**Kick-off: tugger AGV for wheeled carts**

Assembly plants want to move parts carts between stores and line without a driver. We will build a low, driverless, one-way tugger. It follows magnetic tape and floor tags already laid, drives under a cart, hooks it, tows it and lets go.

**Duty**
- Tow 500 kg on the cart's own castors, starting on a 2° ramp, at 40 m/min or more. Allow for a 1000 N snatch as slack is taken up.
- Take quarter turns of 800 mm radius, with the cart within 2.5° of the vehicle's line.
- Run an 8-hour shift on a charge, on 24 V, drawing at most 600 W at full pull.
- Work indoors, on swept, dry concrete.

**The cart (fixed)**
- Its side rails are 500 mm apart inside, with lower edges 280 mm above the floor. Cross-members are at 340 mm.
- A central catch, 200 mm wide overall, takes an upright 30 mm pin and holds it within 5 mm of the centreline. Its lower edge is at 290 mm. We need 20 mm of engagement when hooked and 10 mm of clearance when not.

**Limits**
- Length 1600 mm, for the stopping bays. Mass 170 kg.
- With a flat battery, one person must be able to push the vehicle clear on the level.
- One person changes the battery within five minutes, without tools.
- Safety to ISO 3691-4.

**Business**
- 150 a year. Works cost aim: €6,500 with battery.
- We have a general fabrication and machining shop. Foundries, plastics moulders, extruders, printing bureaus, forges, heat treaters, platers, spring makers and electronics assemblers are all within reach, as are the usual component catalogues.

Come back with a layout, the load figures behind it, and an honest list of what still needs testing.

## Design

## What the loaded ramp asks

The cart needs 171 N to climb (500 × 9.81 × sin 2°), 98 N to roll at 2%, and about 70 N to gather speed: 340 N at the pin. A vehicle of about 150 kg adds 100 N, so the wheels must give 440 N.

On 150 mm wheels that is 440 × 0.075 / 2 = 16.5 N m each. Two 24 V, 250 W gear motors give 20 N m each at 100 rpm: 533 N, about 515 N after the chains, at 47 m/min.

The ramp also bends the floor under the wheelbase. With the drive 350 mm behind the front castors' contact and 665 mm ahead of the rear axle, the foot of a 2° ramp falls 8 mm away from a rigid drive wheel.

## Choices that set the layout

| Question | Option | At the brief's limits | Result |
|---|---|---|---|
| Steering | Fixed driven pair | 515 N × 0.125 m = 64 N m must swing body and cart together | Loses |
| | One steered wheel | 33 N m at one wheel, plus steering motor and geared ring | Loses on cost |
| | Driven pair on a free swivel | Wheel-speed difference turns only the unit, which leads the body from 665 mm ahead of the rear axle | Chosen |
| Drive height | Rigid | Hangs 8 mm clear at a ramp foot | Loses |
| | Sprung | Follows 10 mm down, 16 mm up | Chosen |
| Hooking | Motor pushes pin up | Stalls if the catch's opening is not yet overhead | Loses |
| | Spring up, crank down | Pin waits under the cart | Chosen |
| Body | Moulded cover on a frame | Large tools spread over 150 a year | Loses on cost |
| | Welded sheet | No form tools; the skin is the frame | Chosen |

At 800 mm radius the swivel stands at asin(665/800) = 56°. Its stops are at 90°.

## Grip without a heavy vehicle

The 170 kg limit leaves little room for extra weight, so the drive must carry a large share of what there is. A soft coil, 6 N/mm compressed by 105 mm, presses the unit down with 630 N. With the unit's own 24 kg the tyres carry about 860 N, so the ramp start needs friction of 440/860 = 0.51. At the ramp foot the spring loses about 50 N.

The spring acts through a thrust bearing on the head of a 30 mm shaft, which turns and slides in two PTFE-lined bushes 95 mm apart. A cross pin lets the wheel box rock 2.5° each way, so both tyres touch.

Each wheel runs on a 20 mm axle in two 6204 bearings. At 20 N m the 15-tooth sprocket pulls 20/0.0229 = 870 N on an 06B chain. Adding chain and wheel moments at the outer bearing gives about 43 N m, or 55 MPa, when driving straight; side load in bends and fatigue are still to be worked out.

For pushing, a worm motor turns a cam of 12.5 mm throw that lifts the unit 15 mm. The load is 720 N of spring and 235 N of weight, so about 960 N × 0.0125 = 12 N m against 16 rated. The roller overhangs its bearings; the nearer 6808 carries 960 × 37.5/14 = 2,570 N. A 5 mm key through the right flank winds the cam with no power.

## Getting the pin into a catch at 290 mm

The deck is at 270 mm. The lowered pin ends at 274 and rises 45 to 319, so 29 mm enters the catch. The stop button and lid hinges reach up to 279.

The raised pin is guided over a short length: a bush at the top of its flange and, 21.5 mm below centre to centre, its bronze lift plate sliding as a piston. Under 340 N at mid-catch they carry 1,070 and 730 N. Friction of 0.2 at the catch and 0.1 in the guides, plus 41 N of spring, makes about 290 N × 22.5 mm = 6.5 N m at the crank, against 9 rated. The crank presses the plate's arm off centre, but the friction this adds is greatest near the top, where the crank has little lever.

A 1000 N snatch at the top of the full diameter bends the hollow pin with 58.5 N m at the bush's middle: 25 MPa. The pin unit hangs from an 8 mm plate on ledges welded to the front bulkhead and flanks. The hatch above carries no tow load.

## Keeping body and cart in line

Two swivel castors lead and two fixed wheels follow. At 60° of steering, full pull tries to tip the body with an estimated 88 N m. Nine 20 mm steel plates, 20 kg, lie at the castors to give 89.

Two free-turning rollers at the tail stand 14 mm outside the flanks, at 273 to 303 mm, where they meet the cart's rails. They leave 26 mm a side. With the pin 5 mm off centre that becomes 31 mm, 855 mm behind it: 2.1°.

## Pieces, materials and processes

| Pieces | Material | Process, and what it asks |
|---|---|---|
| Skins, bulkheads, rails, ledges | S235, 3–10 mm | Laser, bend, roll, weld, powder; tabs and slots jig the frame |
| Hatches, lid, ballast, chain guards | S235 | Laser, guards bent, black powder |
| Box sides, cup, drive, pin and limit plates | S235 | Laser or turning; housing seats bored; zinc |
| Main shaft, axles, cam disc | C45 | Turned; shaft hardened and ground where it runs |
| Rock pin | 42CrMo4 | Turned, hardened, ground |
| Tow pin | 420 stainless | Turned, induction hardened, ground |
| Pin flange, roller posts and caps | 303 stainless | Turned; both pin guides bored in one chucking |
| Sleeve, housings, spring seat, spacers | 11SMnPb30 | Turned, zinc |
| Hubs, cam block, box ends | 6061-T6 | Turned, milled, laser cut |
| Treads | TPU | Moulded on the hubs; grooves and holes key them |
| Lift plate, rock bushes | Phosphor bronze | Milled, turned |
| Battery tray, electrical plate | 5052 | Laser |
| Battery runners, guides | Acetal | Sawn, laser cut |

Motors, chains, castors, bearings, sensors and switchgear are catalogue parts.

## Energy, stopping and cables

A 25.6 V, 60 Ah pack holds 1,536 Wh. It sits on a tray behind a side door that folds down as a ramp. A hand knob locks it and a plunger stops it when drawn out.

Stop button, bumper edge, obstacle sensor and charge relay feed a safety relay, which cuts brake feed, driver torque, contactors and small motors by wire. The controller has no part in it.

Three cables cross the swivel in slack loops, clipped at both ends, with fences keeping them off the tyres. Most leads between the bays run along the side walls through grommets.

## Building and servicing

The inner plates plug together and are welded to the upturned deck, then the skins go on. After coating come the outside fittings, ballast, castors and electrics. The drive unit is built on the bench, where two M8 studs draw down its spring, and bolts in from below. The pin unit drops in from above, then battery, door, lid and hatches.

Chain guards come off in halves with the wheels on. Slots in the box sides tension the chains.

## Check against the brief

| Target | Verdict |
|---|---|
| 500 kg, 2° start | Torque met: 515 N against 440. Grip to be tested: 0.51 on the slope; at its foot 440/810 = 0.54 from the spring's loss alone, and up to an estimated 0.7 in all. If the treads give less, spring force and ballast must both rise |
| 40 m/min | Met: 47 at rated speed |
| 1000 N snatch | Pin met: 25 MPa, against about 345 at yield for 420 even before hardening; ledge welds to be tested |
| 800 mm turns | Not met: the angle is there, 56° of 90, but the tipping margin is too thin, 89 N m against 88; once mended, tipping, stopping and a full cart's start in the bend, on the level, to be tested |
| Cart within 2.5° | Met: 2.1° with the pin at the side of its catch |
| Cart tunnel | Met: 448 wide, 307 high; raised pin 319 |
| Catch | Met: 29 mm engaged; 16 clear over the lowered pin, 11 over the highest lid fitting |
| 1600 mm long | Met: 1375 with bumper |
| 170 kg | To be weighed: planned at 130, piece estimates nearer 148 |
| 8 hours | To be tested: a new pack, fully drained, allows 192 W mean, estimate 170; reserve for ageing to be worked out, with a larger pack if it falls short |
| 600 W | To be tested: 440 N × 0.785 m/s = 345 W before losses and controls |
| Push when flat | Met with no cart hooked: wheels lift 15 mm; about 30 N to roll, 130 N with a loaded cart still hooked |
| Battery change | No tools: each spare pack is supplied on its own tray, as four screws hold it there; five minutes to be tested |
| ISO 3691-4 | Not met while the obstacle sensor isn't rated for people; the rest to be tested |
| €6,500 | Not costed: parts and shop hours to be priced before release. Served by the free swivel, welded sheet and catalogue parts |

Weak spots that remain:
- A wet floor will defeat the ramp start; the brief promises a dry one.
- With no power the crank cannot lower the pin, so a hooked cart is pushed along too. This stays open: the pin needs a hand release, unless the buyer agrees to move both together.
## Tipping in bends, and people in the way

Two weak spots I don't accept:
- The tipping margin is 1 N m, bought with 20 kg of ballast, and hard braking can tip the body about as strongly as full pull. Both must be limited in tight bends, in a way still to be worked out that holds if the controller fails, and a full cart won't start on a ramp there. We must ask the buyer whether any bend lies on a ramp; if so, the body needs a wider stance or more weight.
- The 35 mm bumper is shorter than the stopping distance, estimated at 0.35 m on the level, so the obstacle sensor must do the stopping. It has to become a safety laser scanner rated for detecting people, with a field as wide as the cart; that takes more room in the nose, still to be laid out, and strains the €6,500.

Neither change is in the model that follows, and both hold up its release.

design.py (build123d, millimetres) builds the pieces and their assembly, and ends with product, the parts list, where each made piece names the folder of its shop programs. Its other words: bodies: what moves as one, the first standing still; joins: how the copies of a body hold; joints: a tree, each at 0 in the pose drawn; stops: copies that meet at the end of a range; couples: gears, screws, belts and cables; followers: pushed along until they touch; rolls: how it runs on the floor; springs: their two ends; cables: drawn only; order: each copy with the way it comes from, and how far; show: about six seconds of the product at work; along: threaded on before the wire is fixed; carries: the load of its use; yearly: how many are made in a year; spec: the ratings, loads, sizes and flows of such a product; drives: what moves each axis; tools: tool points with their payload. Part 1 of 4:

FILE: design.py
"""Tunnel tugger AGV: follows magnetic tape under a cart, hooks it with a rising pin and tows 500 kg.

X runs rearward from the nose, Y to the right, Z up from the floor. Body plates are drawn where they are welded;
the drive unit is drawn about its swivel axis, the pin unit about the pin, and the lid about the deck's bend.
"""
import math
from functools import cache

from build123d import *


def sin(angle):
    return math.sin(math.radians(angle))


def cos(angle):
    return math.cos(math.radians(angle))


def grid(xs, ys):
    return [(x, y) for x in xs for y in ys]


def both(size, about=0):
    return (about - size, about + size)


def ring(diameter, count=4, start=45):
    return [(diameter / 2 * cos(start + k * 360 / count), diameter / 2 * sin(start + k * 360 / count)) for k in range(count)]


# ---------------------------------------------------------------- sizes: body
LENGTH, HALF, DECK, SKIRT = 1340, 210, 270, 35
THIN, SKIN, PLATE, LEDGE, THICK, HEAVY = 2, 3, 4, 6, 8, 10  # sheet thicknesses
UNDER, INSIDE = DECK - PLATE, HALF - SKIN
CLEAR = {3: 3.4, 4: 4.5, 5: 5.5, 6: 6.6, 8: 9}  # ISO 273 clearance holes
CIRCLIPS = {16: (15.2, 1, 2.2, 3.7, 3.3), 20: (19, 1.2, 2.6, 4, 3.6), 25: (23.9, 1.2, 3, 4.4, 4.2), 40: (37.5, 1.75, 4.4, 6, 5.6)}  # DIN 471: groove, thickness, back, lug, gap
NOSE_R, CORNER_R, TAIL_R = 400, 40, 55
ROLL_FLAT = 4  # the rolls need a flat between two radii
NOSE_ANGLE = math.degrees(math.asin((HALF - CORNER_R) / math.hypot(NOSE_R - CORNER_R, ROLL_FLAT)) - math.atan2(ROLL_FLAT, NOSE_R - CORNER_R))
NOSE_SEAM, TAIL_SEAM = 110, 150  # butt welds, ground flush
BREAK, SLOPE, DECK_BEND = 295, 8, 5
ARCH, ARCH_TOP, ARCH_R = (350, 440, 575, 627), 118, 30
FLANK_HOLES, FLANK_HOLE = [(586, 231), (737, 231)], 10
WINDOW_ANGLE, WINDOW_Z, WINDOW_R, WINDOW_BACK = 25.5, (66, 133), 12, 75
POCKET_HALF, POCKET_Z, POCKET_BACK = 35, (146, 216), 32
SWITCH_Z, SWITCH_KNOB, SWITCH_SCREWS = sum(POCKET_Z) / 2, 52, 26
LIGHT_ANGLE, LIGHT_END, LIGHT_Z, LIGHT_H, LIGHT_BRIDGE = 20.5, 90, 180, 5, 6
RESET_ANGLE, RESET_Z, RESET_D = 23.3, 151, 16
BUMPER_Z, BUMPER_HALF, BUMPER_RAIL, BUMPER_DEPTH = (26, 52), 200, 12, 35
BUMPER_SCREWS, BUMPER_SCREW_Z, BUMPER_LEAD = (-22, -8, 8, 22), 43, -15  # angles round the nose
EYE_X, EYE_HALF, EYE_Z = (26, 71), 37, (70, 128)  # obstacle sensor
EYE_MID, EYE_FIXINGS, EYE_SCREWS = sum(EYE_Z) / 2, 22, grid([48], both(16, sum(EYE_Z) / 2))
RECESS_X, RECESS_HALF, RECESS_MOUTH, RECESS_Z, DRAINS = 1285, 88, 135, 117, grid([1329], both(122))
SOCKET_Z, SOCKET_SIZE, SOCKET_SCREWS, LAMP_AT = 194, (74, 72, 14), 28, (42, 137)
SPEAKER_AT, SPEAKER_SIZE, SPEAKER_BODY, SPEAKER_SCREWS = (330, 227), (100, 58), (60, 42), grid(both(44), both(23))
BULKHEADS, BULKHEAD_FOOT = (366, 837, 1184), 50  # front faces
GROMMET_Y, GROMMET_Z, GROMMET_D, EYE_GROMMET, TAG_GROMMET = 178, 221, 40, 12, 20
TAB, TAB_PLAY = 20, 0.2  # the inner plates plug into the bulkheads, and so jig themselves for welding
LEDGE_Y, LEDGE_PAD = (157, 179), (24, 13)  # the strip under each side of the two large hatches
AERIAL_AT, AERIAL_STUD = (-70, EYE_MID), 10  # in the nose's window, clear of the obstacle sensor's view

# ---------------------------------------------------------------- sizes: hatches, lid, door, rollers
GAP, HATCH_R, HATCH_INSET = 1, 10, 12
HATCH, HATCH_X, PIN_HATCH, PIN_X = (275, 330), (697.5, 1022.5), (120, 266), 440
HATCH_SCREWS, PIN_HATCH_SCREWS = (grid(both(a / 2 - HATCH_INSET), both(b / 2 - HATCH_INSET)) for a, b in (HATCH, PIN_HATCH))
PULL, PULL_PAN, PULL_T, PULL_SCREWS = (68, 108), (52, 90), 2.5, grid(both(29.5), both(49.5))
LID_MARGIN, LID_REAR, LID_R = 22, -35, 14  # along the slope, from the bend
LID_SCREWS = [(-220, -175), (-220, 175), (-46, 0)]
SCREEN_U, SCREEN, SCREEN_BODY, SCREEN_GLASS, SCREEN_DEPTH = -139, (148, 188), (132, 174), (87, 150), 36
SCREEN_CLIPS = grid(both(40), both(SCREEN_BODY[1] / 2 - 8))
STOP_AT, GAUGE_AT, START_AT = (-175, 144), (-94, 144), grid((-173, -92), [-146])
GAUGE, GAUGE_BODY, BUTTON_HOLE = (34, 61), (29, 57), 22.3  # IEC 60947-5-1 hole for 22 mm buttons
OVAL_U, OVAL, OVAL_MOUTH, OVAL_SCREWS = -247, (41, 111), (23, 81), both(49)
OVAL_LIP, OVAL_DEPTH = 6, 16  # the fingers hook under the rim, toward the screen
OVAL_BODY = (OVAL_MOUTH[0] + OVAL_LIP + 3, OVAL_MOUTH[1] + 3)
HINGE_Y, HINGE_T, HINGE_AXIS, HINGE_SCREWS, LID_OPEN = both(125), 5, 5.5, (13, 12.5), 100
DOOR_X, DOOR_Z, DOOR_GAP, DOOR_PULL_Z = (845, 1180), (62, 256), 1.5, 187
DOOR_MID, DOOR_OPEN = sum(DOOR_X) / 2, 114  # open, its edge lies on the floor and it is a ramp
PIVOT_Y, PIVOT_Z, PIVOT_SHOULDER, CATCH_Z, CATCH_Y, CATCH_SCREWS = -201, 80, 10, 222, -199, both(17.5)
ROLLER_X, ROLLER_Y, ROLLER_BORE, ROLLER_D, ROLLER_H, ROLLER_FOOT, ROLLER_CAP = 1295, both(190), 40, 68, 15, 3, 4  # 6008 bearings
ROLLER_TOP, ROLLER_SPIGOT, ROLLER_FLANGE = DECK + ROLLER_FOOT + 2 * ROLLER_H, 16, 44

# ---------------------------------------------------------------- sizes: passive wheels, ballast, battery
CASTOR_X, CASTOR_Y, CASTOR_H, CASTOR_TRAIL, CASTOR_D, CASTOR_W = 200, both(135), 104, 30, 75, 32  # as far out as they can swivel
REAR_X, REAR_Y, REAR_H, REAR_D = 1245, both(162), 125, 100
CASTOR_BOLTS, CASTOR_PLATE_X, CASTOR_TOP, CASTOR_TABS = grid(both(40), both(30)), 122, CASTOR_H + HEAVY, both(120)
BALLAST, BALLAST_BOLTS, BALLAST_LAYERS = (90, 156, 20), both(45), 3
# All ballast lies between and close behind the castors. The body then rights itself with 89 N m, against 88 from the full pull at 60 degrees of steering.
BALLAST_STACKS = [(317, -124, 0), (317, 124, 0), (CASTOR_X, 0, 90)]  # x, y and turn
FLOOR_Z, FLOOR_T, FLOOR_EDGE, FLOOR_TABS = 76, 5, -180, both(110)
FLOOR_TOP = FLOOR_Z + FLOOR_T
RUNNER, RUNNER_RAMP, RUNNER_X, RUNNER_SCREWS = (25, 310, 6), 30, (DOOR_MID - 100, DOOR_MID, DOOR_MID + 100), (-135, -15, 105)
TRAY_Z, TRAY_T, TRAY_HALF, TRAY_Y, TRAY_TAPER, TRAY_LOCK = FLOOR_TOP + RUNNER[2], 5, 155, (-176, 125), (20, 40), -163
GUIDE_X, GUIDE_T, GUIDE_MOUTH, GUIDE_HOOK = (TRAY_HALF + 0.5, 170.5), 12, (161, -186), (120, 137)
LIP_X, LIP_Y, LIP_HALF, LIP_ENTRY, LIP_Z = (136, GUIDE_X[1]), -25, 125, (18, 6), FLOOR_TOP + GUIDE_T
LIP_SCREWS, PLUNGER_AT, PLUNGER_PIN, DRAWN_OUT = grid([sum(GUIDE_X) / 2], (-102, 0, 102)), (146, -97), 5, 195
PLUNGER_TURN, PLUNGER_RISE = math.degrees(math.atan2(TRAY_TAPER[1], TRAY_TAPER[0])), 0.5  # locked with its bevel square to the tray's taper, and ending over the tray's top
BATTERY, BATTERY_Y, BATTERY_SCREWS = (266, 260, 150), -15, grid(both(60), both(100))
PLUG_Y, PLUG_Z, PLUG_SCREWS = -80, 200, both(9.5)

# ---------------------------------------------------------------- sizes: tow pin and flange, and what lifts the pin
PIN_D, PIN_TOP, PIN_STROKE, PIN_BORE, PIN_ROOF, PIN_NECK = 30, 274, 45, 17.5, 262, 25
PIN_FLANGE, PIN_FLANGE_T, PIN_GUIDE, GUIDE_FOOT, BUSH_D, PIN_BUSH_L, WIPER, WIPER_PRESS = 75, 5, 46, 182, 34, 20, (40, 4), 0.1
FLANGE_SCREWS, PIN_UNIT_SCREWS, PIN_BOLTS, PIN_BRACKET_SCREWS = ring(60), grid(both(34), both(34)), grid(both(28), both(117)), grid([45], (-8, 52, 78))
PIN_BASE, LIFT_PLATE_Z, LIFT_PLATE_T, PIN_PLATE_Z = 180, 185, 10, UNDER - THICK
LIFT_PLATE_TOP, WIPER_Z = LIFT_PLATE_Z + LIFT_PLATE_T, UNDER + PIN_FLANGE_T - WIPER[1] - 0.5
PISTON_D, PISTON_PLAY, ARM, ARM_SLOT, ARM_RELIEF = 38, 0.1, (11.5, 88), 12, (6, 18.5)
ARM_SETBACK, ARM_STEP = 2, 24  # outside its slot the arm stands back from the crank, whose face it slides past
PIN_LEDGE_Y, PIN_LEDGE_END, PIN_LEDGE_TAB = 104, 485, 130
PIN_UNIT_Y, PIN_WALL = (-20, 90), 24
CRANK, CRANK_Y, CRANK_X, CRANK_T, CRANK_TAIL, PIN_ROLLER = PIN_STROKE / 2, 56, 6.5, 10, 14, 16
CRANK_Z = LIFT_PLATE_TOP + PIN_ROLLER / 2 + CRANK
PIN_MOTOR_SCREWS, PIN_MOTOR_D, PIN_MOTOR_END, PIN_MOTOR_DROP, PIN_SHAFT = grid((-30, 18), (-14, 22)), 42, 130, 12, 12
PIN_SWITCH_Z = [LIFT_PLATE_Z + LIFT_PLATE_T / 2 + rise for rise in (0, PIN_STROKE)]
PIN_SPRING = dict(wire=1.6, outer=16, active_coils=30, free_length=182, fitted_length=PIN_ROOF - PIN_BASE)  # 75 N down, 41 N up

# ---------------------------------------------------------------- sizes: drive unit
DRIVE_X, WHEEL_D, WHEEL_W, TRACK, TREAD = 580, 150, 40, 250, 6
AXLE_Z, AXLE_D, WHEEL_IN = WHEEL_D / 2, 20, (TRACK - WHEEL_W) / 2
BOX_HALF, BOX_IN, BOX_SIDE, BOX_END, BOX_Z, BOX_TAB = 133, 70, 10, 6, (33, 121), 30
BOX_OUT, BOX_TOP = BOX_IN + BOX_SIDE, BOX_Z[1] + THICK
TOP_SCREWS, END_SCREWS, SIDE_MID, EDGE_TAP = (-90, -40, 40, 90), both(15, AXLE_Z), BOX_IN + BOX_SIDE / 2, 14
TOP_WINDOW, FENCE_HALF, FENCE_Y, FENCE_TOP = (40, 72), 110, (66, 102), 152
PITCH, TEETH, LINKS, CHAIN_Y, SPROCKET_T, SPROCKET_L, SPROCKET_HUB = 9.525, 15, 34, 96.5, 5.3, 25, 34  # ISO 606 06B-1
MOTOR_X, MOTOR_SCREWS, TENSION_SLOT = (LINKS - TEETH) / 2 * PITCH, ring(94), (3, 7)
MOTOR_L, ENCODER_D, OUTLET = 150, 44, (96, 45)  # the lead's outlet: behind the mounting face, and over the axis
RIM_D, RIM_GROOVE, RIM_KEY, RIM_KEYS = WHEEL_D - 2 * TREAD, (4, 2, 12), (6, 4), 12  # grooves: wide, deep, off the middle; holes: across, deep
HOUSING_D, HOUSING_IN, HOUSING_FLANGE, HOUSING_SCREWS = 56, 48, 82, ring(68)
AXLE_BEARINGS, BEARING_D, BEARING_W = (51, 69), 47, 14  # 6204
AXLE_COLLAR, COLLAR_D = (AXLE_BEARINGS[1] + BEARING_W, CHAIN_Y - SPROCKET_T / 2), 26
HUB_WEB = (AXLE_COLLAR[1] + SPROCKET_L, 139)
AXLE_KEY, AXLE_KEY_Y, KEY_DEPTH, AXLE_KEYWAY, CAM_KEYWAY = (6, 6, 40), 116, 3.5, 12.8, 7.8  # DIN 6885 A
STANDOFF, GUARD_HALF, GUARD_GAP, GUARD_SCREWS = 25, AXLE_Z - BOX_Z[0], 3, grid(both(104), both(33))
CUP_D, CUP_BORE, CUP_FOOT, CUP_SEATS, CUP_POCKET, CUP_STEP = 89, 78, 36, 74, (43, 7), 72
ROCK_Z, ROCK_PIN, ROCK_BUSH, ROCK = 54, 16, 22, 2.5
ROCK_PRESS, ROCK_PLAY = 0.04, 0.08  # the bushes' bores close by nearly all of their press, and the pin's play allows for it
ROCK_CLIP = CUP_D / 2 + 0.8
SHAFT_D, SHAFT_HEAD, SHAFT_HEAD_Z, SHAFT_SPIGOT, SHAFT_FLATS, RUN, TIGHT, K5 = 30, 60, (38, 70), 26, 16, 0.04, 0.02, 0.01
THRUST_H, SEAT_D, SEAT_Z, SEAT_TOP, SEAT_WELL = 11, 75, (76, 87), 96, 44
DRIVE_PLATE_X, DRIVE_PLATE_Z, RAIL_W = (-65, 110), 176, 40
RAIL_Z, RAIL_Y = DRIVE_PLATE_Z + THICK, both(INSIDE - RAIL_W / 2)
RAIL_BOLTS, EYE_BOLTS = grid((-48, 22, 92), RAIL_Y), grid([80], both(125))  # two M10 eye bolts, put in through the hatch, hoist the whole vehicle
DRAW_STUDS = [(38, 56), (-38, -56)]  # two M8 studs draw the drive plate down on its spring, to fit or to free the limit plate
SLEEVE_D, SLEEVE_Z, SLEEVE_FLANGE, SLEEVE_SCREWS, SWIVEL_BUSH = 50, (105, 212), 100, ring(82, 6, 30), (42, 2, 16)  # the bush: flange, its thickness, length
# Soft, so that the foot of a 2 degree ramp takes only 50 N of its 630 N; with the unit's own weight the tyres carry 860 N.
DRIVE_SPRING = dict(wire=5.5, outer=66, active_coils=7, free_length=186, fitted_length=DRIVE_PLATE_Z - THICK - SEAT_Z[1])
SPRING_SPIGOT = DRIVE_SPRING["outer"] - 2 * DRIVE_SPRING["wire"] - 1
LIMIT_Z, LIMIT_R, FINGER, POST_D, POST_H = 224, 42, (68, 16), 20, 66
POSTS = grid([(FINGER[1] + POST_D) / 2], both(58))
DROOP, RAISE, LIFT_ROLLER = 10, 15, 19
THROW = (DROOP + RAISE) / 2
CAM_Z = LIMIT_Z - LIFT_ROLLER / 2 - DROOP + THROW
CAM_TOUCH = math.degrees(math.acos(1 - DROOP / THROW))  # from the bottom, where the roller takes up the limit plate
CAM_X, CAM_SEAT, CAM_D, CAM_RING, CAM_BEARING_W, CAM_SWITCH_X = 43, 57, 40, 52, 7, 51  # 6808
CAM_RIM, CAM_BORE, SWITCH_GAP, LIFT_STUD = 44, 12, 1, 20
CAM_SPACER = 7  # it spreads the bearings, which carry the roller's 960 N on an overhang
CAM_RINGS = (CAM_SEAT, CAM_SEAT + CAM_BEARING_W + CAM_SPACER)
BLOCK_X, BLOCK_HALF, BLOCK_BOLTS, LIFT_MOTOR_SCREWS = (45, 87), 45, grid([66], both(37)), grid(both(25), both(23))
HAND_DRIVE, LIFT_MOTOR_END, LIFT_SOCKET_Y = FLANK_HOLES[1], 158, 85  # a long 5 mm key, through the right flank, winds the drive up with no power
FLAG_R, FLAG_ANGLE, FLAG_FOOT, CENTRE_Z = 26.5, 100, 195, 205  # the centre switch sees the flag to one side of straight ahead
CENTRE_WALL, CENTRE_X, CENTRE_SCREWS = -44, (-26, 7), grid((-19, -7), [-61])
LOOP_SLOTS, LOOP_SLOT_SIZE, LOOP_Y = grid([0], both(91)), (70, 34), 87
CLIP_D, CLIP_REACH, CLIP_BAND = (9, 5), 7, 2  # a motor's cable; the tape sensor's
MOTOR_CLIP_POSTS, SENSOR_CLIP_POST = [(100, -LOOP_Y - CLIP_D[0] / 2 - CLIP_REACH), (20, 140)], (-41, 130)  # on the drive plate
BOX_CLIP_POSTS = [(58, 44, -45), (-58, -44, 135), (-124, -48, 180)]  # on the mounting plate: x, y and turn
SENSOR_Z, SENSOR, SENSOR_SCREWS, MARKER_Y, BRACKET_SCREWS = 28, (190, 40, 16), both(86), both(110), grid(both(40), [82])
SENSOR_MID = SENSOR_Z + SENSOR[1] / 2

# ---------------------------------------------------------------- sizes: electrics
PANEL_Y, PANEL_HALF, PANEL_Z = INSIDE - THICK - PLATE, 163, (83, 213)  # on the right wall of the battery bay, which is shut on all sides
PANEL_BARS, BAR_W, BAR_TAB, PANEL_SCREW_Z = (-60, 100), 20, 12, (90, 200)
DIN_Z, DIN_MID, DIN_HALF, DIN_SCREWS = 140, 45, 117, both(85)
DIN_WIDTHS = {"Contactor": 36, "Converter": 52.5, "Terminal block": 36, "Fuse holder": 45, "Charge relay": 18}
DIN_UNITS = {"Contactor-1": -52, "Converter-1": -7, "Contactor-2": 38, "Terminal block-1": 76, "Fuse holder-1": 118, "Charge relay-1": 151}
DIN_BODY, CONVERTER_BODY = (85, 68), (90, 54.5)  # DIN 43880 housings: tall, deep
DRIVER_U, DRIVER_Z, DRIVER_SCREWS, DRIVER_TOP = (-141, -97), 148, both(58), 48
RELAY_AT, RELAY, RELAY_RAIL_HALF, RELAY_SCREWS = (115, 185), (45, 99, 114), 35, both(29)  # the safety relay, in the nose: wide, tall, deep
MOTOR_SOCKETS, MOTOR_SOCKET_D, MOTOR_SOCKET_SCREWS = grid(both(30), [160]), 17, ring(28)  # through the middle bulkhead
BOARD, BOARD_X, BOARD_T, BOARD_POST = (110, 200), 196, 1.6, 10
BOARD_HOLES, TRAY_SCREWS, BOARD_Z = grid(both(50), (-95, 0, 95)), grid(both(25), both(109)), CASTOR_TOP + BOARD_POST
SOCKETS = {"motor supply": (-26, 91), "lift motor": (2, 91), "pin motor": (45, 70),  # one for each cable
           **{name: (-46, y) for name, y in (("supply", 72), ("safety link", 52), ("drive bus", 33), ("tape sensor", 16), ("unit up", -14), ("right light", -28),
                                             ("radio", -44), ("left light", -60), ("speaker", -74))},
           **{name: (46, y) for name, y in (("screen", 36), ("tag reader", 18), ("buttons", -16), ("unit down", -36), ("centre", -51), ("pin up", -66), ("pin down", -81))}}
RADIO_AT, RADIO_SCREWS = (200, -145), both(38)
TAG_X, TAG_LEAD, TAG_Z, TAG_FIXINGS, TAG_SCREWS = 325, 342, (36, 80), grid([304], both(22)), grid(both(27), [62])

# ---------------------------------------------------------------- frames
FLIP = Rot(180, 0, 0)
LID = Location((BREAK, 0, DECK), (0, -SLOPE, 0))
PIN, DRIVE = Pos(PIN_X, 0, 0), Pos(DRIVE_X, 0, 0)


def level(z):
    return Plane.XY.offset(z)


def station(x):
    """A cross-section of the vehicle: sketched in y and z, facing the tail."""
    return Plane.YZ.offset(x)


def flank(y):
    """A long section of the vehicle: sketched in x and z, facing left."""
    return Plane.XZ.offset(-y)


def on_nose(angle, z, inset=0):
    """A place on the nose's arc, with its z pointing outward."""
    out = Vector(-cos(angle), sin(angle), 0)
    return Plane(Vector(NOSE_R, 0, z) + out * (NOSE_R - inset), x_dir=(-out.Y, out.X, 0), z_dir=out)


# ---------------------------------------------------------------- features
CUT = Mode.SUBTRACT
ON = (Align.CENTER, Align.CENTER, Align.MIN)


def span(xs, ys, radius=0, mode=Mode.ADD):
    """A rectangle between two x and two y, in the sketch at hand."""
    with Locations((sum(xs) / 2, sum(ys) / 2)):
        size = abs(xs[1] - xs[0]), abs(ys[1] - ys[0])
        RectangleRounded(*size, radius, mode=mode) if radius else Rectangle(*size, mode=mode)


def circles(points, d, mode=CUT):
    with Locations(*points):
        Circle(d / 2, mode=mode)


def block(xs, ys, zs, mode=Mode.ADD):
    with Locations((sum(xs) / 2, sum(ys) / 2, sum(zs) / 2)):
        Box(abs(xs[1] - xs[0]), abs(ys[1] - ys[0]), abs(zs[1] - zs[0]), mode=mode)


def boss(d, zs, points=((0, 0),), plane=Plane.XY, mode=Mode.ADD):
    """Cylinders square to a plane, between two heights over it."""
    with Locations(*[plane.location * Pos(x, y, min(zs)) for x, y in points]):
        Cylinder(d / 2, abs(zs[1] - zs[0]), align=ON, mode=mode)


def bore(d, zs, points=((0, 0),), plane=Plane.XY):
    boss(d, zs, points, plane, CUT)


def countersink(m, depth, points, plane):
    """Holes for ISO 10642 screws, into the face that lies in the plane."""
    with Locations(*[plane.location * Pos(x, y) for x, y in points]):
        CounterSinkHole((5.9 if m == 5 else CLEAR[m]) / 2, 1.12 * m, depth, 90)


def outline(points, radius=0, corners=None):
    """A polygon; the corners listed (or all) are rounded."""
    with BuildSketch() as sketch:
        with BuildLine():
            Polyline(*points, close=True)
        make_face()
        if radius:
            fillet([sketch.vertices().sort_by_distance((*points[k], 0))[0] for k in corners or range(len(points))], radius)
    return sketch.sketch


def mirrored(points):
    """A half outline, and its image across the x axis."""
    return [*points, *[(x, -y) for x, y in reversed(points)]]


def folded(points, t, r):
    """The section of a sheet of thickness t, bent at inside radius r; the metal lies to the left of the points."""
    face = [Vector(p) for p in points]
    ways = [(b - a).normalized() for a, b in zip(face, face[1:])]
    left = [Vector(-w.Y, w.X) for w in ways]
    back = [p + (a + b) * t / (1 + a.dot(b)) for p, a, b in zip(face, [left[0], *left], [*left, left[-1]])]
    with BuildSketch() as sketch:
        add(outline([(p.X, p.Y) for p in face + back[::-1]]))
        for k in range(1, len(face) - 1):
            outer, inner = (face[k], back[k]) if ways[k - 1].cross(ways[k]).Z > 0 else (back[k], face[k])
            fillet(sketch.vertices().sort_by_distance(inner)[0], r)
            fillet(sketch.vertices().sort_by_distance(outer)[0], r + t)
    return sketch.sketch


def turned(profile):
    """Revolves a half section about z. Each corner is (diameter, z) or (diameter, z, chamfer)."""
    corners, points = [Vector(p[0] / 2, p[1]) for p in profile], []
    for k, p in enumerate(profile):
        near = (corners[k - 1], corners[(k + 1) % len(corners)])
        points += [corners[k] + (q - corners[k]).normalized() * p[2] for q in near] if len(p) > 2 else [corners[k]]
    revolve(Plane.XZ * outline([(p.X, p.Y) for p in points]), Axis.Z)


def groove(size, d, z, side=1):
    """The corners, from the foot up, of a DIN 471 groove in a shaft of diameter d. The circlip bears at z and lies to one side of it."""
    floor, t = CIRCLIPS[size][:2]
    low, high = sorted((z, z + side * (t + 0.1)))
    return [(d, low), (floor, low), (floor, high), (d, high)]


def tabs(x, ys):
    """Tabs through the bulkhead at x, in the plan of a plate."""
    for y in ys:
        span((x, x + PLATE), both(TAB / 2, y))


def tab_slots(ys, z, t):
    """The slots in a bulkhead for the tabs of a plate that lies at z."""
    for y in ys:
        span(both(TAB / 2 + TAB_PLAY, y), (z - TAB_PLAY, z + t + TAB_PLAY), mode=CUT)


def nose_plan(inset, back, squeeze=0):
    """The plan of the nose back to x = back, inset from its outer face."""
    a, r, big = NOSE_ANGLE, CORNER_R - inset, NOSE_R - inset
    arc_end = Vector(NOSE_R - big * cos(a), big * sin(a))
    flat_end = arc_end + Vector(sin(a), cos(a)) * ROLL_FLAT
    centre = flat_end + Vector(cos(a), -sin(a)) * r
    corner_end = centre + Vector(0, r)
    with BuildSketch() as plan:
        with BuildLine():
            ThreePointArc((arc_end.X, -arc_end.Y), (inset - squeeze, 0), arc_end)
            for s in (1, -1):
                p, q, e = (Vector(v.X, s * v.Y) for v in (arc_end, flat_end, corner_end))
                Line(p, q)
                TangentArc(q, e, tangent=q - p)
                Line(e, (back, e.Y))
            Line((back, corner_end.Y), (back, -corner_end.Y))
        make_face()
    return plan.sketch


def ray(angle, inset):
    """A point in plan, on a radius of the nose."""
    return NOSE_R - (NOSE_R - inset) * cos(angle), (NOSE_R - inset) * sin(angle)


def light_sector(play=0, bridge=0):
    """The stretch of the right corner that a light takes, in plan."""
    start = LIGHT_ANGLE + math.degrees(play / NOSE_R)
    outer, inner = ray(start, -20), ray(start, 20)
    with BuildSketch() as sector:
        add(outline([outer, inner, (LIGHT_END - play, inner[1]), (LIGHT_END - play, HALF + 20), (outer[0], HALF + 20)]))
        if bridge:  # under the lens, it keeps the blank in one piece between two rolls
            with Locations(Location((*ray(NOSE_ANGLE, 0), 0), (0, 0, -NOSE_ANGLE)) * Pos(0, ROLL_FLAT / 2)):
                Rectangle(12, bridge + 2 * play, mode=CUT)
    return sector.sketch


def lid_plan(inset=0):
    """The lid's opening on the slope, inset from its edge."""
    edge, tip = LID_MARGIN + inset, -BREAK / cos(SLOPE)
    with BuildSketch() as plan:
        span((tip, LID_REAR + GAP / 2 - inset), both(HALF - edge))
        circles([(tip + NOSE_R, 0)], 2 * (NOSE_R - edge), Mode.INTERSECT)
        fillet(plan.vertices(), LID_R - inset)
    return plan.sketch


# ---------------------------------------------------------------- the welded body
RECESS_LINE = mirrored([(LENGTH - SKIN, -RECESS_MOUTH), (RECESS_X, -RECESS_HALF)])


def make_deck():
    tangent = (DECK_BEND + PLATE) * math.tan(math.radians(SLOPE / 2))
    with BuildPart() as deck:
        with BuildSketch(level(UNDER)):
            add(outline(mirrored([(BREAK + tangent, -HALF), (LENGTH, -HALF), (LENGTH, -RECESS_MOUTH), *RECESS_LINE[:2]]), TAIL_R, (1, 8)))
            for x, (length, width) in [(PIN_X, PIN_HATCH), *[(x, HATCH) for x in HATCH_X]]:
                span(both(length / 2 + GAP, x), both(width / 2 + GAP), HATCH_R + GAP, CUT)
            circles(grid([ROLLER_X], ROLLER_Y), ROLLER_SPIGOT + 0.3)
        extrude(amount=PLATE)
        with BuildSketch(station(BREAK + tangent)):
            span(both(HALF), (UNDER, DECK))
        revolve(axis=Axis((BREAK + tangent, 0, UNDER - DECK_BEND), (0, -1, 0)), revolution_arc=SLOPE)
        with BuildSketch(Plane(LID)):
            with Locations((-BREAK / cos(SLOPE), 0)):
                add(nose_plan(0, BREAK / cos(SLOPE) - tangent))
            add(lid_plan(), mode=CUT)
            circles([(LID_REAR + HINGE_SCREWS[0], y + side) for y in HINGE_Y for side in both(HINGE_SCREWS[1])], 4)
        extrude(amount=-PLATE)
    return deck.part


def side_wall():
    """The left wall with its arch and its rolled tail corner, before the openings."""
    with BuildPart() as side:
        with BuildSketch(level(SKIRT)):
            add(folded([(NOSE_SEAM, -HALF), (LENGTH, -HALF), (LENGTH, -TAIL_SEAM)], SKIN, TAIL_R - SKIN))
        extrude(amount=UNDER - SKIRT)
        split(bisect_by=Plane(LID).offset(-PLATE), keep=Keep.BOTTOM)
        with BuildSketch(flank(-INSIDE)):
            a, b, c, d = ARCH
            add(outline([(a - 40, 0), (a - 40, SKIRT), (a, SKIRT), (b, ARCH_TOP), (c, ARCH_TOP), (d, SKIRT), (d + 40, SKIRT), (d + 40, 0)], ARCH_R, (2, 3, 4, 5)))
        extrude(amount=SKIN, mode=CUT)
    return side.part


def make_left_side():
    with BuildPart() as side:
        add(side_wall())
        with BuildSketch(flank(-INSIDE)):
            span(DOOR_X, DOOR_Z, 2)
            with Locations(SPEAKER_AT):
                RectangleRounded(SPEAKER_BODY[0] + 1, SPEAKER_BODY[1] + 1, 3)
                circles(SPEAKER_SCREWS, 3, Mode.ADD)
        extrude(amount=SKIN, mode=CUT)
    return side.part


def make_right_side():
    with BuildPart() as side:
        add(mirror(side_wall(), Plane.XZ, mode=Mode.PRIVATE))
        bore(FLANK_HOLE, (0, SKIN), FLANK_HOLES, flank(HALF))
    return side.part


def make_nose():
    with BuildPart() as window:
        with BuildSketch(level(WINDOW_Z[0])):
            add(outline(mirrored([ray(WINDOW_ANGLE, 20), ray(WINDOW_ANGLE, -60)])))
        extrude(amount=WINDOW_Z[1] - WINDOW_Z[0])
        fillet([e for e in window.edges() if abs(e.length - 80) < 0.01], WINDOW_R)
    with BuildPart() as form:
        extrude(level(SKIRT) * nose_plan(0, NOSE_SEAM), UNDER - SKIRT)
        split(bisect_by=Plane(LID).offset(-PLATE), keep=Keep.BOTTOM)
    skin = [face for face in form.faces() if abs(face.normal_at().Z) < 0.01 and face.normal_at().X < 0.99]
    with BuildPart() as nose:
        add(Solid.thicken(Shell(skin), -SKIN))
        add(window.part, mode=CUT)
        with BuildSketch(level(LIGHT_Z)):
            add(light_sector(0, LIGHT_BRIDGE))
            mirror(about=Plane.XZ)
        extrude(amount=LIGHT_H / 2, both=True, mode=CUT)
        with BuildSketch(station(-1)):
            span(both(POCKET_HALF), POCKET_Z, 3)
        extrude(amount=10, mode=CUT)
        for angle in both(RESET_ANGLE):
            bore(RESET_D + 0.3, both(6), plane=on_nose(angle, RESET_Z))
        for angle in BUMPER_SCREWS:
            bore(CLEAR[5], both(6), plane=on_nose(angle, BUMPER_SCREW_Z))
        bore(10, both(6), plane=on_nose(BUMPER_LEAD, BUMPER_SCREW_Z))
    return nose.part


def window_line():
    start = ray(WINDOW_ANGLE, SKIN + 0.05)
    return mirrored([start, (WINDOW_BACK, start[1] - (WINDOW_BACK - start[0]) * math.tan(math.radians(WINDOW_ANGLE)))])


def make_window_wall():
    with BuildPart() as wall:
        with BuildSketch(level(WINDOW_Z[0])):
            add(folded(window_line(), SKIN, SKIN))
        extrude(amount=WINDOW_Z[1] - WINDOW_Z[0])
        bore(CLEAR[3], (0, SKIN), grid(both(EYE_FIXINGS), [EYE_MID]), station(WINDOW_BACK))
        bore(EYE_GROMMET, (0, SKIN), [(0, EYE_MID)], station(WINDOW_BACK))  # sensor lead
        bore(AERIAL_STUD + 0.5, (0, SKIN), [AERIAL_AT], station(WINDOW_BACK))
    return wall.part


def make_window_shelf():
    with BuildPart() as shelf:
        with BuildSketch():
            circles([(NOSE_R, 0)], 2 * (NOSE_R - SKIN), Mode.ADD)
            add(outline(mirrored([ray(WINDOW_ANGLE + 1.2, -60), ray(WINDOW_ANGLE + 1.2, 50)])), mode=Mode.INTERSECT)
        extrude(amount=SKIN)
    return shelf.part


def make_switch_pocket():
    lip = NOSE_R - math.sqrt((NOSE_R - SKIN) ** 2 - (POCKET_HALF + PLATE) ** 2)
    with BuildPart() as pocket:
        with BuildSketch(level(POCKET_Z[0])):
            add(folded(mirrored([(lip, POCKET_HALF), (POCKET_BACK, POCKET_HALF)]), PLATE, PLATE))
        extrude(amount=POCKET_Z[1] - POCKET_Z[0])
        bore(SWITCH_KNOB + 1, (0, PLATE), [(0, SWITCH_Z)], station(POCKET_BACK))
        bore(4, (0, PLATE), grid(both(SWITCH_SCREWS), both(SWITCH_SCREWS, SWITCH_Z)), station(POCKET_BACK))
    return pocket.part


def make_pocket_shelf():
    with BuildPart() as shelf:
        with BuildSketch():
            span((0, POCKET_BACK + PLATE), both(POCKET_HALF + PLATE))
            circles([(NOSE_R, 0)], 2 * (NOSE_R - SKIN), Mode.INTERSECT)
        extrude(amount=SKIN)
    return shelf.part


def make_tail_plate():
    with BuildPart() as tail:
        with BuildSketch(station(LENGTH - SKIN)):
            span(both(TAIL_SEAM), (SKIRT, UNDER))
            span(both(RECESS_MOUTH), (RECESS_Z, DECK + 20), 10, CUT)
        extrude(amount=SKIN)
    return tail.part


def make_recess_wall():
    with BuildPart() as wall:
        with BuildSketch(level(RECESS_Z)):
            add(folded(RECESS_LINE, SKIN, SKIN))
        extrude(amount=UNDER - RECESS_Z)
        face = station(RECESS_X)
        bore(41, (-SKIN, 0), [(0, SOCKET_Z)], face)  # charging socket
        bore(CLEAR[4], (-SKIN, 0), grid(both(SOCKET_SCREWS), both(SOCKET_SCREWS, SOCKET_Z)), face)
        bore(5, (-SKIN, 0), [LAMP_AT], face)
    return wall.part


def make_recess_floor():
    with BuildPart() as floor:
        with BuildSketch(level(RECESS_Z - SKIN)):
            add(outline(mirrored([(RECESS_X - 8, RECESS_HALF + 4), (LENGTH - SKIN, RECESS_MOUTH + 11)])))
            circles(DRAINS, 7)
        extrude(amount=SKIN)
    return floor.part


def make_front_bulkhead():
    with BuildPart() as bulkhead:
        with BuildSketch(station(BULKHEADS[0])):
            span(both(INSIDE), (CASTOR_H - 10, UNDER))
            circles(grid(both(GROMMET_Y), [GROMMET_Z]), GROMMET_D)
            circles([(RELAY_AT[0] + y, RELAY_AT[1]) for y in RELAY_SCREWS], 4)
            tab_slots(CASTOR_TABS, CASTOR_H, HEAVY)
            tab_slots(RAIL_Y, RAIL_Z, THICK)
            tab_slots(both(PIN_LEDGE_TAB), PIN_PLATE_Z - THICK, THICK)
        extrude(amount=PLATE)
    return bulkhead.part


def bay_bulkhead():
    """What the two ends of the battery bay share."""
    with BuildSketch() as bulkhead:
        span(both(INSIDE), (BULKHEAD_FOOT, UNDER))
        circles([(GROMMET_Y, GROMMET_Z)], GROMMET_D)
        circles([(PIVOT_Y, PIVOT_Z)], 6.3)
        circles([(CATCH_Y, CATCH_Z + z) for z in CATCH_SCREWS], 3)
        tab_slots(FLOOR_TABS, FLOOR_Z, FLOOR_T)
        for side in (-1, 1):
            span((side * (LEDGE_Y[0] - TAB_PLAY), side * (LEDGE_Y[1] + TAB_PLAY)), (UNDER - LEDGE, DECK), mode=CUT)
    return bulkhead.sketch


def make_tail_bulkhead():
    with BuildPart() as bulkhead:
        with BuildSketch(station(0)):
            add(bay_bulkhead())
            tab_slots(REAR_Y, REAR_H, THICK)
            circles([(PLUG_Y + 22, PLUG_Z + z) for z in PLUG_SCREWS], 3)
        extrude(amount=PLATE)
    return bulkhead.part


def make_middle_bulkhead():
    with BuildPart() as bulkhead:
        with BuildSketch(station(0)):
            add(bay_bulkhead())
            tab_slots(RAIL_Y, RAIL_Z, THICK)
            circles(MOTOR_SOCKETS, MOTOR_SOCKET_D + 0.3)
            circles([(y + u, z + v) for y, z in MOTOR_SOCKETS for u, v in MOTOR_SOCKET_SCREWS], 3)
        extrude(amount=PLATE)
    return bulkhead.part


def make_castor_deck():
    with BuildPart() as plate:
        with BuildSketch(level(CASTOR_H)):
            span((CASTOR_PLATE_X, BULKHEADS[0]), both(INSIDE))
            tabs(BULKHEADS[0], CASTOR_TABS)
            circles([(CASTOR_X + u, y + v) for y in CASTOR_Y for u, v in CASTOR_BOLTS], 8)
            circles([(x + v * sin(turn), y + v * cos(turn)) for x, y, turn in BALLAST_STACKS for v in BALLAST_BOLTS], 8)
            circles([(BOARD_X + x, y) for x, y in TRAY_SCREWS] + [(RADIO_AT[0] + x, RADIO_AT[1]) for x in RADIO_SCREWS] + TAG_FIXINGS, 4)
            circles([(TAG_LEAD, 0)], TAG_GROMMET)
        extrude(amount=HEAVY)
    return plate.part


def make_drive_rail():
    with BuildPart() as rail:
        with BuildSketch(level(RAIL_Z)):
            span((BULKHEADS[0] + PLATE, BULKHEADS[1]), both(RAIL_W / 2))
            for x in BULKHEADS[:2]:
                tabs(x, [0])
            circles([(DRIVE_X + x, 0) for x, y in RAIL_BOLTS if y > 0], 8)
        extrude(amount=THICK)
    return rail.part


def make_battery_floor():
    with BuildPart() as floor:
        with BuildSketch(level(FLOOR_Z)):
            span((BULKHEADS[1] + PLATE, BULKHEADS[2]), (FLOOR_EDGE, INSIDE))
            for x in BULKHEADS[1:]:
                tabs(x, FLOOR_TABS)
            for u in PANEL_BARS:
                span(both(BAR_TAB / 2 + TAB_PLAY, DOOR_MID + u), (INSIDE - THICK - TAB_PLAY, HALF), mode=CUT)
            circles(grid(RUNNER_X, RUNNER_SCREWS), 4)
            circles([(DOOR_MID + side * x, LIP_Y + y) for x, y in LIP_SCREWS for side in (-1, 1)], 5)
            circles([(DOOR_MID, TRAY_LOCK)], 6)
        extrude(amount=FLOOR_T)
    return floor.part


def make_panel_bar():
    with BuildPart() as bar:
        with BuildSketch(flank(INSIDE)):
            span(both(BAR_W / 2), (FLOOR_TOP, PANEL_SCREW_Z[1] + 10))
            span(both(BAR_TAB / 2), (FLOOR_Z, FLOOR_TOP))
            circles(grid([0], PANEL_SCREW_Z), 4)
        extrude(amount=THICK)
    return bar.part


def make_door_sill():
    """It backs the narrow strip of skirt under the door."""
    with BuildPart() as sill:
        with BuildSketch(level(BULKHEAD_FOOT)):
            span((BULKHEADS[1] + PLATE, BULKHEADS[2]), (-INSIDE, FLOOR_EDGE))
        extrude(amount=PLATE)
    return sill.part


def make_wheel_plate():
    front, back, inner = BULKHEADS[2] + PLATE, REAR_X + 52, REAR_Y[1] - 43
    with BuildPart() as plate:
        with BuildSketch():
            add(outline([(front, inner), (back, inner), (back, INSIDE - 3), (LENGTH - TAIL_R, INSIDE), (front, INSIDE)]))
            tabs(BULKHEADS[2], REAR_Y[1:])
            circles([(REAR_X + u, REAR_Y[1] + v) for u, v in CASTOR_BOLTS], 8)
        extrude(amount=THICK / 2, both=True)
    return plate.part


def make_roller_block():
    with BuildPart() as plate:
        with BuildSketch():
            span((ROLLER_X - 40, ROLLER_X + 25), (ROLLER_Y[1] - 30, INSIDE))
            with BuildSketch(mode=Mode.PRIVATE) as corner:
                span((ROLLER_X - 200, LENGTH - SKIN), both(INSIDE), TAIL_R - SKIN)
            add(corner.sketch, mode=Mode.INTERSECT)
            circles([(ROLLER_X, ROLLER_Y[1])], 8)
        extrude(amount=THICK / 2, both=True)
    return plate.part


def make_hatch_ledge():
    """It lies in notches of the battery bay's bulkheads, and carries one side of both large hatches."""
    screws, (wide, deep) = [(x + u, v) for x in HATCH_X for u, v in HATCH_SCREWS if v > 0], LEDGE_PAD
    with BuildPart() as ledge:
        with BuildSketch():
            span((screws[0][0] - wide / 2, BULKHEADS[2] + PLATE), LEDGE_Y)
            for x, _ in screws:
                span(both(wide / 2, x), both(deep, LEDGE_Y[0]), 3)
            circles(screws, 5)
        extrude(amount=LEDGE / 2, both=True)
    return ledge.part


def make_pin_ledge():
    """It takes the towing load into the front bulkhead and the flank; its corner is sniped for their seam."""
    front, snipe = BULKHEADS[0] + PLATE, 12
    with BuildPart() as ledge:
        with BuildSketch():
            add(outline([(front, PIN_LEDGE_Y), (PIN_LEDGE_END, PIN_LEDGE_Y), (PIN_LEDGE_END, INSIDE), (front + snipe, INSIDE), (front, INSIDE - snipe)], 8, (1,)))
            tabs(BULKHEADS[0], [PIN_LEDGE_TAB])
            circles([(PIN_X + x, y) for x, y in PIN_BOLTS if y > 0], 8)
        extrude(amount=THICK / 2, both=True)
    return ledge.part


def make_lid_frame():
    with BuildPart() as frame:
        with BuildSketch(level(-PLATE)):
            add(lid_plan(-7))
            with BuildSketch(mode=Mode.PRIVATE) as opening:
                add(lid_plan(8))
                with Locations(*LID_SCREWS):
                    RectangleRounded(30, 30, 8, mode=CUT)
            add(opening.sketch, mode=CUT)
            circles(LID_SCREWS, 5)
        extrude(amount=-LEDGE)
    return frame.part


# ---------------------------------------------------------------- covers
def make_hatch():
    with BuildPart() as hatch:
        with BuildSketch():
            RectangleRounded(*HATCH, HATCH_R)
            RectangleRounded(PULL_PAN[0] + 1, PULL_PAN[1] + 1, 5, mode=CUT)
            circles(PULL_SCREWS, 3)
        extrude(amount=-PLATE)
        countersink(5, PLATE, HATCH_SCREWS, Plane.XY)
    return hatch.part


def make_pin_hatch():
    with BuildPart() as hatch:
        with BuildSketch():
            RectangleRounded(*PIN_HATCH, HATCH_R)
            Circle(PIN_FLANGE / 2 + 0.3, mode=CUT)
        extrude(amount=-PLATE)
        countersink(5, PLATE, PIN_HATCH_SCREWS + PIN_UNIT_SCREWS, Plane.XY)
    return hatch.part


def make_lid():
    with BuildPart() as lid:
        with BuildSketch():
            add(lid_plan(GAP))
            span(both(SCREEN_BODY[0] / 2 + 0.5, SCREEN_U), both(SCREEN_BODY[1] / 2 + 0.5), 2, CUT)
            with Locations(GAUGE_AT):
                Rectangle(GAUGE_BODY[0] + 0.3, GAUGE_BODY[1] + 0.3, mode=CUT)
            with Locations((OVAL_U + OVAL_LIP / 2, 0)):
                SlotOverall(OVAL_BODY[1] + 1, OVAL_BODY[0] + 1, rotation=90, mode=CUT)
            circles([STOP_AT, *START_AT], BUTTON_HOLE)
            circles(grid([OVAL_U], OVAL_SCREWS), 3)
            circles([(LID_REAR - HINGE_SCREWS[0], y + side) for y in HINGE_Y for side in both(HINGE_SCREWS[1])], 4)
        extrude(amount=-PLATE)
        countersink(5, PLATE, LID_SCREWS, Plane.XY)
    return lid.part


def make_door():
    with BuildPart() as door:
        with BuildSketch(flank(-INSIDE)):
            span((DOOR_X[0] + DOOR_GAP, DOOR_X[1] - DOOR_GAP), (DOOR_Z[0] + 2, DOOR_Z[1] - DOOR_GAP), 1.5)
            with Locations((DOOR_MID, DOOR_PULL_Z)):
                RectangleRounded(PULL_PAN[1] + 1, PULL_PAN[0] + 1, 5, mode=CUT)
                circles([(v, u) for u, v in PULL_SCREWS], 3)
        extrude(amount=SKIN)
    return door.part


def make_door_lug():
    foot = -INSIDE - PIVOT_Y
    with BuildPart() as lug:
        with BuildSketch(Plane.YZ):
            add(outline([(foot, -7), (7, -7), (7, 10), (foot, 36)], 5, (1, 2)))
            Circle(2.5, mode=CUT)
        extrude(amount=THICK)
    return lug.part


def make_roller_post():
    seat, top = ROLLER_BORE - 0.02, ROLLER_FOOT + 2 * ROLLER_H - 6
    with BuildPart() as post:
        turned([(9, -3), (ROLLER_SPIGOT, -3, 0.5), (ROLLER_SPIGOT, 0), (ROLLER_FLANGE, 0), (ROLLER_FLANGE, ROLLER_FOOT), (seat, ROLLER_FOOT), (seat, top, 1), (9, top)])
    return post.part


def make_roller_cap():
    with BuildPart() as cap:
        turned([(9, -5), (ROLLER_BORE - 0.2, -5, 0.5), (ROLLER_BORE - 0.2, 0), (ROLLER_FLANGE, 0), (ROLLER_FLANGE, ROLLER_CAP, 1), (18, ROLLER_CAP), (9, ROLLER_CAP - 4.5)])
    return cap.part


# ---------------------------------------------------------------- battery bay, ballast and brackets
def make_ballast_plate():
    with BuildPart() as plate:
        with BuildSketch():
            RectangleRounded(*BALLAST[:2], 8)
            circles(grid([0], BALLAST_BOLTS), CLEAR[8])
        extrude(amount=-BALLAST[2])
    return plate.part


def make_runner():
    """Its end ramps down to the edge of the bay's floor."""
    wide, long, tall = RUNNER
    with BuildPart() as runner:
        with BuildSketch(Plane.YZ):
            add(outline([(FLOOR_EDGE, -tall), (FLOOR_EDGE + long, -tall), (FLOOR_EDGE + long, 0), (FLOOR_EDGE + tall * cos(RUNNER_RAMP) / sin(RUNNER_RAMP), 0)]))
        extrude(amount=wide / 2, both=True)
        bore(7, (-tall, 0), [(0, TRAY_LOCK)])
        countersink(4, tall, grid([0], RUNNER_SCREWS), Plane.XY)
    return runner.part


def make_battery_tray():
    """Its tapered nose finds the guides from 20 mm aside. The stop plunger runs in the slot."""
    (back, nose), (narrower, taper), edge = TRAY_Y, TRAY_TAPER, BATTERY_Y - BATTERY[1] / 2
    side = [(30, back), (50, edge), (TRAY_HALF, edge), (TRAY_HALF, nose - taper), (TRAY_HALF - narrower, nose)]
    with BuildPart() as tray:
        with BuildSketch():
            add(outline([*side, *[(-x, y) for x, y in reversed(side)]], 6))
            circles([(0, TRAY_LOCK)], 7)
            with Locations((-PLUNGER_AT[0], LIP_Y + PLUNGER_AT[1] + DRAWN_OUT / 2 - 1)):
                SlotCenterToCenter(DRAWN_OUT, PLUNGER_PIN + 2, rotation=90, mode=CUT)
        extrude(amount=TRAY_T)
        countersink(6, TRAY_T, [(x, y - BATTERY_Y) for x, y in BATTERY_SCREWS], Plane(FLIP))
    return tray.part


def make_tray_guide():
    """Flared at the door, where the open door's heel stops under it; the hook at its far end stops the tray."""
    (inner, outer), (mouth, tip), (hook, end), nose = GUIDE_X, GUIDE_MOUTH, GUIDE_HOOK, TRAY_Y[1]
    with BuildPart() as guide:
        with BuildSketch():
            add(outline([(mouth, tip), (outer, tip), (outer, end), (hook, end), (hook, nose), (inner, nose), (inner, LIP_Y - LIP_HALF)], 3, (0, 3, 4, 5)))
            circles([(x, LIP_Y + y) for x, y in LIP_SCREWS], CLEAR[5])
        extrude(amount=GUIDE_T / 2, both=True)
    return guide.part


def make_tray_lip():
    """It holds the drawn tray down. Both ends are alike, so that it fits either side."""
    run, rise = LIP_ENTRY
    with BuildPart() as lip:
        with BuildSketch(station(LIP_X[0])):
            add(folded([(-LIP_HALF - run, rise), (-LIP_HALF, 0), (LIP_HALF, 0), (LIP_HALF + run, rise)], PLATE, PLATE))
        extrude(amount=LIP_X[1] - LIP_X[0])
        bore(CLEAR[5], (0, PLATE), LIP_SCREWS)
        bore(10, (0, PLATE), grid(PLUNGER_AT[:1], both(PLUNGER_AT[1])))  # M10 x 1
    return lip.part


def make_sensor_cradle():
    back = WINDOW_BACK - SKIN
    with BuildPart() as cradle:
        with BuildSketch(level(EYE_Z[0] + 3)):
            add(folded(mirrored([(EYE_X[0] + 8, EYE_HALF), (back, EYE_HALF)]), SKIN, SKIN))
        extrude(amount=EYE_Z[1] - EYE_Z[0] - 6)
        bore(CLEAR[4], both(EYE_HALF + SKIN), EYE_SCREWS, Plane.XZ)
        bore(3, (0, SKIN), grid(both(EYE_FIXINGS), [EYE_MID]), station(back))
        bore(EYE_GROMMET + 8, (0, SKIN), [(0, EYE_MID)], station(back))
    return cradle.part


def make_tag_bracket():
    """Aluminium, as the reader and the tape sensor want no iron round them."""
    with BuildPart() as bracket:
        with BuildSketch(Plane.XZ):
            add(folded([(TAG_X, TAG_Z[0] + 10), (TAG_X, CASTOR_H), (TAG_FIXINGS[0][0] - 10, CASTOR_H)], PLATE, PLATE + 1))
        extrude(amount=36, both=True)
        bore(CLEAR[4], (-PLATE, 0), TAG_FIXINGS, level(CASTOR_H))
        bore(4, (-PLATE, 0), TAG_SCREWS, station(TAG_X))
    return bracket.part

def make_electrical_plate():
    """Its face lies at z = 0. It spreads the drivers' heat."""
    with BuildPart() as plate:
        with BuildSketch():
            span(both(PANEL_HALF), PANEL_Z, 3)
            circles(grid(PANEL_BARS, PANEL_SCREW_Z), CLEAR[4])
            circles([(DIN_MID + u, DIN_Z) for u in DIN_SCREWS] + [(u, DRIVER_Z + z) for u, z in grid(DRIVER_U, DRIVER_SCREWS)], 4)
        extrude(amount=-PLATE)
    return plate.part


def make_control_tray():
    half = BOARD[0] / 2 + 6
    with BuildPart() as tray:
        with BuildSketch(Plane.XZ):
            add(folded([(-half, 18), (-half, 0), (half, 0), (half, 18)], THIN, THIN))
        extrude(amount=BOARD[1] / 2 + 18, both=True)
        bore(CLEAR[4], (0, THIN), TRAY_SCREWS)
        bore(4.2, (0, THIN), BOARD_HOLES)  # for self-clinching standoffs
    return tray.part


def make_controller_board():
    with BuildPart() as board:
        with BuildSketch():
            Rectangle(*BOARD)
            circles(BOARD_HOLES, 3.2)
        extrude(amount=BOARD_T)
    return board.part


# ---------------------------------------------------------------- tow pin unit
def make_tow_pin():
    d, neck, foot = PIN_D - RUN, PIN_NECK + 2 * TIGHT, PIN_BASE + 1
    with BuildPart() as pin:
        turned([(PIN_BORE, foot, 0.5), (neck, foot, 0.5), *groove(PIN_NECK, neck, LIFT_PLATE_Z, -1), (neck, LIFT_PLATE_TOP),
                (d, LIFT_PLATE_TOP, 0.5), (d, PIN_TOP, 4), (0, PIN_TOP), (0, PIN_ROOF), (PIN_BORE, PIN_ROOF)])
    return pin.part


def make_pin_flange():
    """Its tube guides the pin twice: by the bush at the top, and by the lift plate, which slides in it as a piston."""
    stop, top = LIFT_PLATE_TOP + PIN_STROKE, UNDER + PIN_FLANGE_T
    with BuildPart() as flange:
        turned([(PISTON_D, GUIDE_FOOT, 1), (PIN_GUIDE, GUIDE_FOOT, 1), (PIN_GUIDE, UNDER), (PIN_FLANGE, UNDER), (PIN_FLANGE, top, 0.8),
                (WIPER[0], top, 0.5), (WIPER[0], WIPER_Z), (BUSH_D, WIPER_Z, 0.5), (BUSH_D, stop), (PISTON_D, stop)])
        with BuildSketch(flank(PIN_GUIDE)):  # for the lift plate's arm
            with Locations((0, (GUIDE_FOOT + stop) / 2)):
                SlotCenterToCenter(stop - GUIDE_FOOT, ARM_SLOT, rotation=90)
        extrude(amount=PIN_GUIDE, mode=CUT)
        bore(8, (0, PIN_GUIDE), grid([0], PIN_SWITCH_Z), Plane.XZ)  # M8 x 1
        countersink(5, PIN_FLANGE_T, FLANGE_SCREWS, level(top))
    return flange.part


def make_pin_plate():
    """It bridges the two pin ledges; the hatch only covers it."""
    with BuildPart() as plate:
        with BuildSketch(level(PIN_PLATE_Z)):
            RectangleRounded(*PIN_HATCH, HATCH_R)
            Circle(PIN_GUIDE / 2 + 0.15, mode=CUT)
            circles(FLANGE_SCREWS + PIN_UNIT_SCREWS + PIN_HATCH_SCREWS, 5)
        extrude(amount=THICK)
        countersink(5, THICK, PIN_BRACKET_SCREWS, level(UNDER))
        countersink(8, THICK, PIN_BOLTS, level(UNDER))
    return plate.part


def make_lift_plate():
    """A greased piston, with an arm that lies under the whole circle of the crank's roller."""
    (wide, long), (relief, root) = ARM, ARM_RELIEF
    with BuildPart() as plate:
        with BuildSketch(level(LIFT_PLATE_Z)):
            Circle((PISTON_D - PISTON_PLAY) / 2)
            span(both(wide / 2), (0, long))
            circles(grid(both((wide + relief) / 2), [root]), relief)
            span((wide / 2 - ARM_SETBACK, wide), (ARM_STEP, long + relief), relief / 2, CUT)
            Circle(PIN_NECK / 2, mode=CUT)
        extrude(amount=LIFT_PLATE_T)
    return plate.part


def make_pin_bracket():
    back, foot, top = PIN_WALL + PLATE, PIN_BASE - PLATE, PIN_PLATE_Z - PLATE
    with BuildPart() as bracket:
        with BuildSketch(flank(PIN_UNIT_Y[1])):
            add(folded([(-16, foot), (back, foot), (back, top), (back + 27, top)], PLATE, PLATE))
        extrude(amount=PIN_UNIT_Y[1] - PIN_UNIT_Y[0])
        countersink(5, PLATE, [(0, 0)], Plane(Pos(0, 0, foot) * FLIP))
        bore(5, (top, PIN_PLATE_Z), PIN_BRACKET_SCREWS)
        bore(20.3, (0, PLATE), [(CRANK_Y, CRANK_Z)], station(PIN_WALL))
        countersink(4, PLATE, PIN_MOTOR_SCREWS, Plane((PIN_WALL, CRANK_Y, CRANK_Z), x_dir=(0, 1, 0), z_dir=(-1, 0, 0)))
    return bracket.part


def tapped_rod(d, length, m):
    """A rod with a tapped hole in its foot."""
    deep = 2.5 * m
    with BuildPart() as rod:
        turned([(0, deep), (m, deep), (m, 0), (d, 0, 0.5), (d, length, 1.5), (0, length)])
    return rod.part


def make_spring_rod():
    return tapped_rod(11, 66, 5)


def coil(spring):
    with BuildPart() as tube:
        boss(spring["outer"], (0, spring["fitted_length"]))
        bore(spring["outer"] - 2 * spring["wire"], (0, spring["fitted_length"]))
    return tube.part


def make_pin_spring():
    return coil(PIN_SPRING)


def crank_blank():
    """It can turn all round without meeting anything."""
    with BuildPart() as blank:
        with BuildSketch():
            add(outline(mirrored([(-CRANK_TAIL, 13), (7, 13), (CRANK + 7, 7)]), 5))
            Circle(PIN_SHAFT / 2, mode=CUT)
            circles([(CRANK, 0)], 6)  # reamed for the plain shank of a KR16 cam follower
        extrude(amount=CRANK_T)
    return blank.part


def make_crank():
    with BuildPart() as crank:
        add(crank_blank())
        block((0, CAM_KEYWAY), both(2), (0, CRANK_T), CUT)  # DIN 6885 keyway
        bore(4, (-CRANK_TAIL, 0), [(0, CRANK_T / 2)], Plane.YZ)  # set screw
    return crank.part


# ---------------------------------------------------------------- drive unit
def make_drive_plate():
    with BuildPart() as plate:
        with BuildSketch(level(DRIVE_PLATE_Z)):
            span(DRIVE_PLATE_X, both(INSIDE - 6), 10)
            Circle(SLEEVE_D / 2 + 0.15, mode=CUT)
            circles(SLEEVE_SCREWS, 6)
            circles([*MOTOR_CLIP_POSTS, SENSOR_CLIP_POST, *CENTRE_SCREWS], 4)
            circles(RAIL_BOLTS + DRAW_STUDS, CLEAR[8])
            circles(EYE_BOLTS, 10)
            with Locations(*LOOP_SLOTS):
                RectangleRounded(*LOOP_SLOT_SIZE, 12, mode=CUT)
        extrude(amount=THICK)
        countersink(8, THICK, [(x, -y) for x, y in POSTS + BLOCK_BOLTS], Plane(Pos(0, 0, DRIVE_PLATE_Z) * FLIP))  # flush, over the cables
    return plate.part


def make_guide_sleeve():
    """Its foot nests in the spring seat, so that the two bushes stand as far apart as the height allows."""
    (foot, top), seat, waist = SLEEVE_Z, DRIVE_PLATE_Z - THICK, SWIVEL_BUSH[0]
    with BuildPart() as sleeve:
        turned([(BUSH_D, foot, 1), (waist, foot, 0.5), (waist, seat - 18), (SPRING_SPIGOT, seat - 10), (SPRING_SPIGOT, seat), (SLEEVE_FLANGE - 1, seat, 0.5),
                (SLEEVE_FLANGE - 1, DRIVE_PLATE_Z, 0.5), (SLEEVE_D, DRIVE_PLATE_Z), (SLEEVE_D, top, 1), (BUSH_D, top, 1)])
        bore(CLEAR[6], (seat, DRIVE_PLATE_Z), SLEEVE_SCREWS)
    return sleeve.part


def make_main_shaft():
    (foot, shoulder), d, top = SHAFT_HEAD_Z, SHAFT_D - RUN, LIMIT_Z + THICK - 1
    with BuildPart() as shaft:
        turned([(0, foot), (SHAFT_HEAD, foot, 1), (SHAFT_HEAD, shoulder, 1), (SHAFT_D + TIGHT, shoulder), (SHAFT_D + TIGHT, shoulder + 4), (d, shoulder + 5), (d, LIMIT_Z, 1),
                (SHAFT_SPIGOT, LIMIT_Z), (SHAFT_SPIGOT, top, 0.5), (8, top), (8, top - 20), (0, top - 20)])
        for side in (-1, 1):  # flats that key the limit plate
            block(both(SHAFT_D), (side * SHAFT_FLATS / 2, side * SHAFT_D), (LIMIT_Z, top), CUT)
        bore(ROCK_PIN, both(SHAFT_HEAD), [(0, ROCK_Z)], Plane.YZ)
    return shaft.part
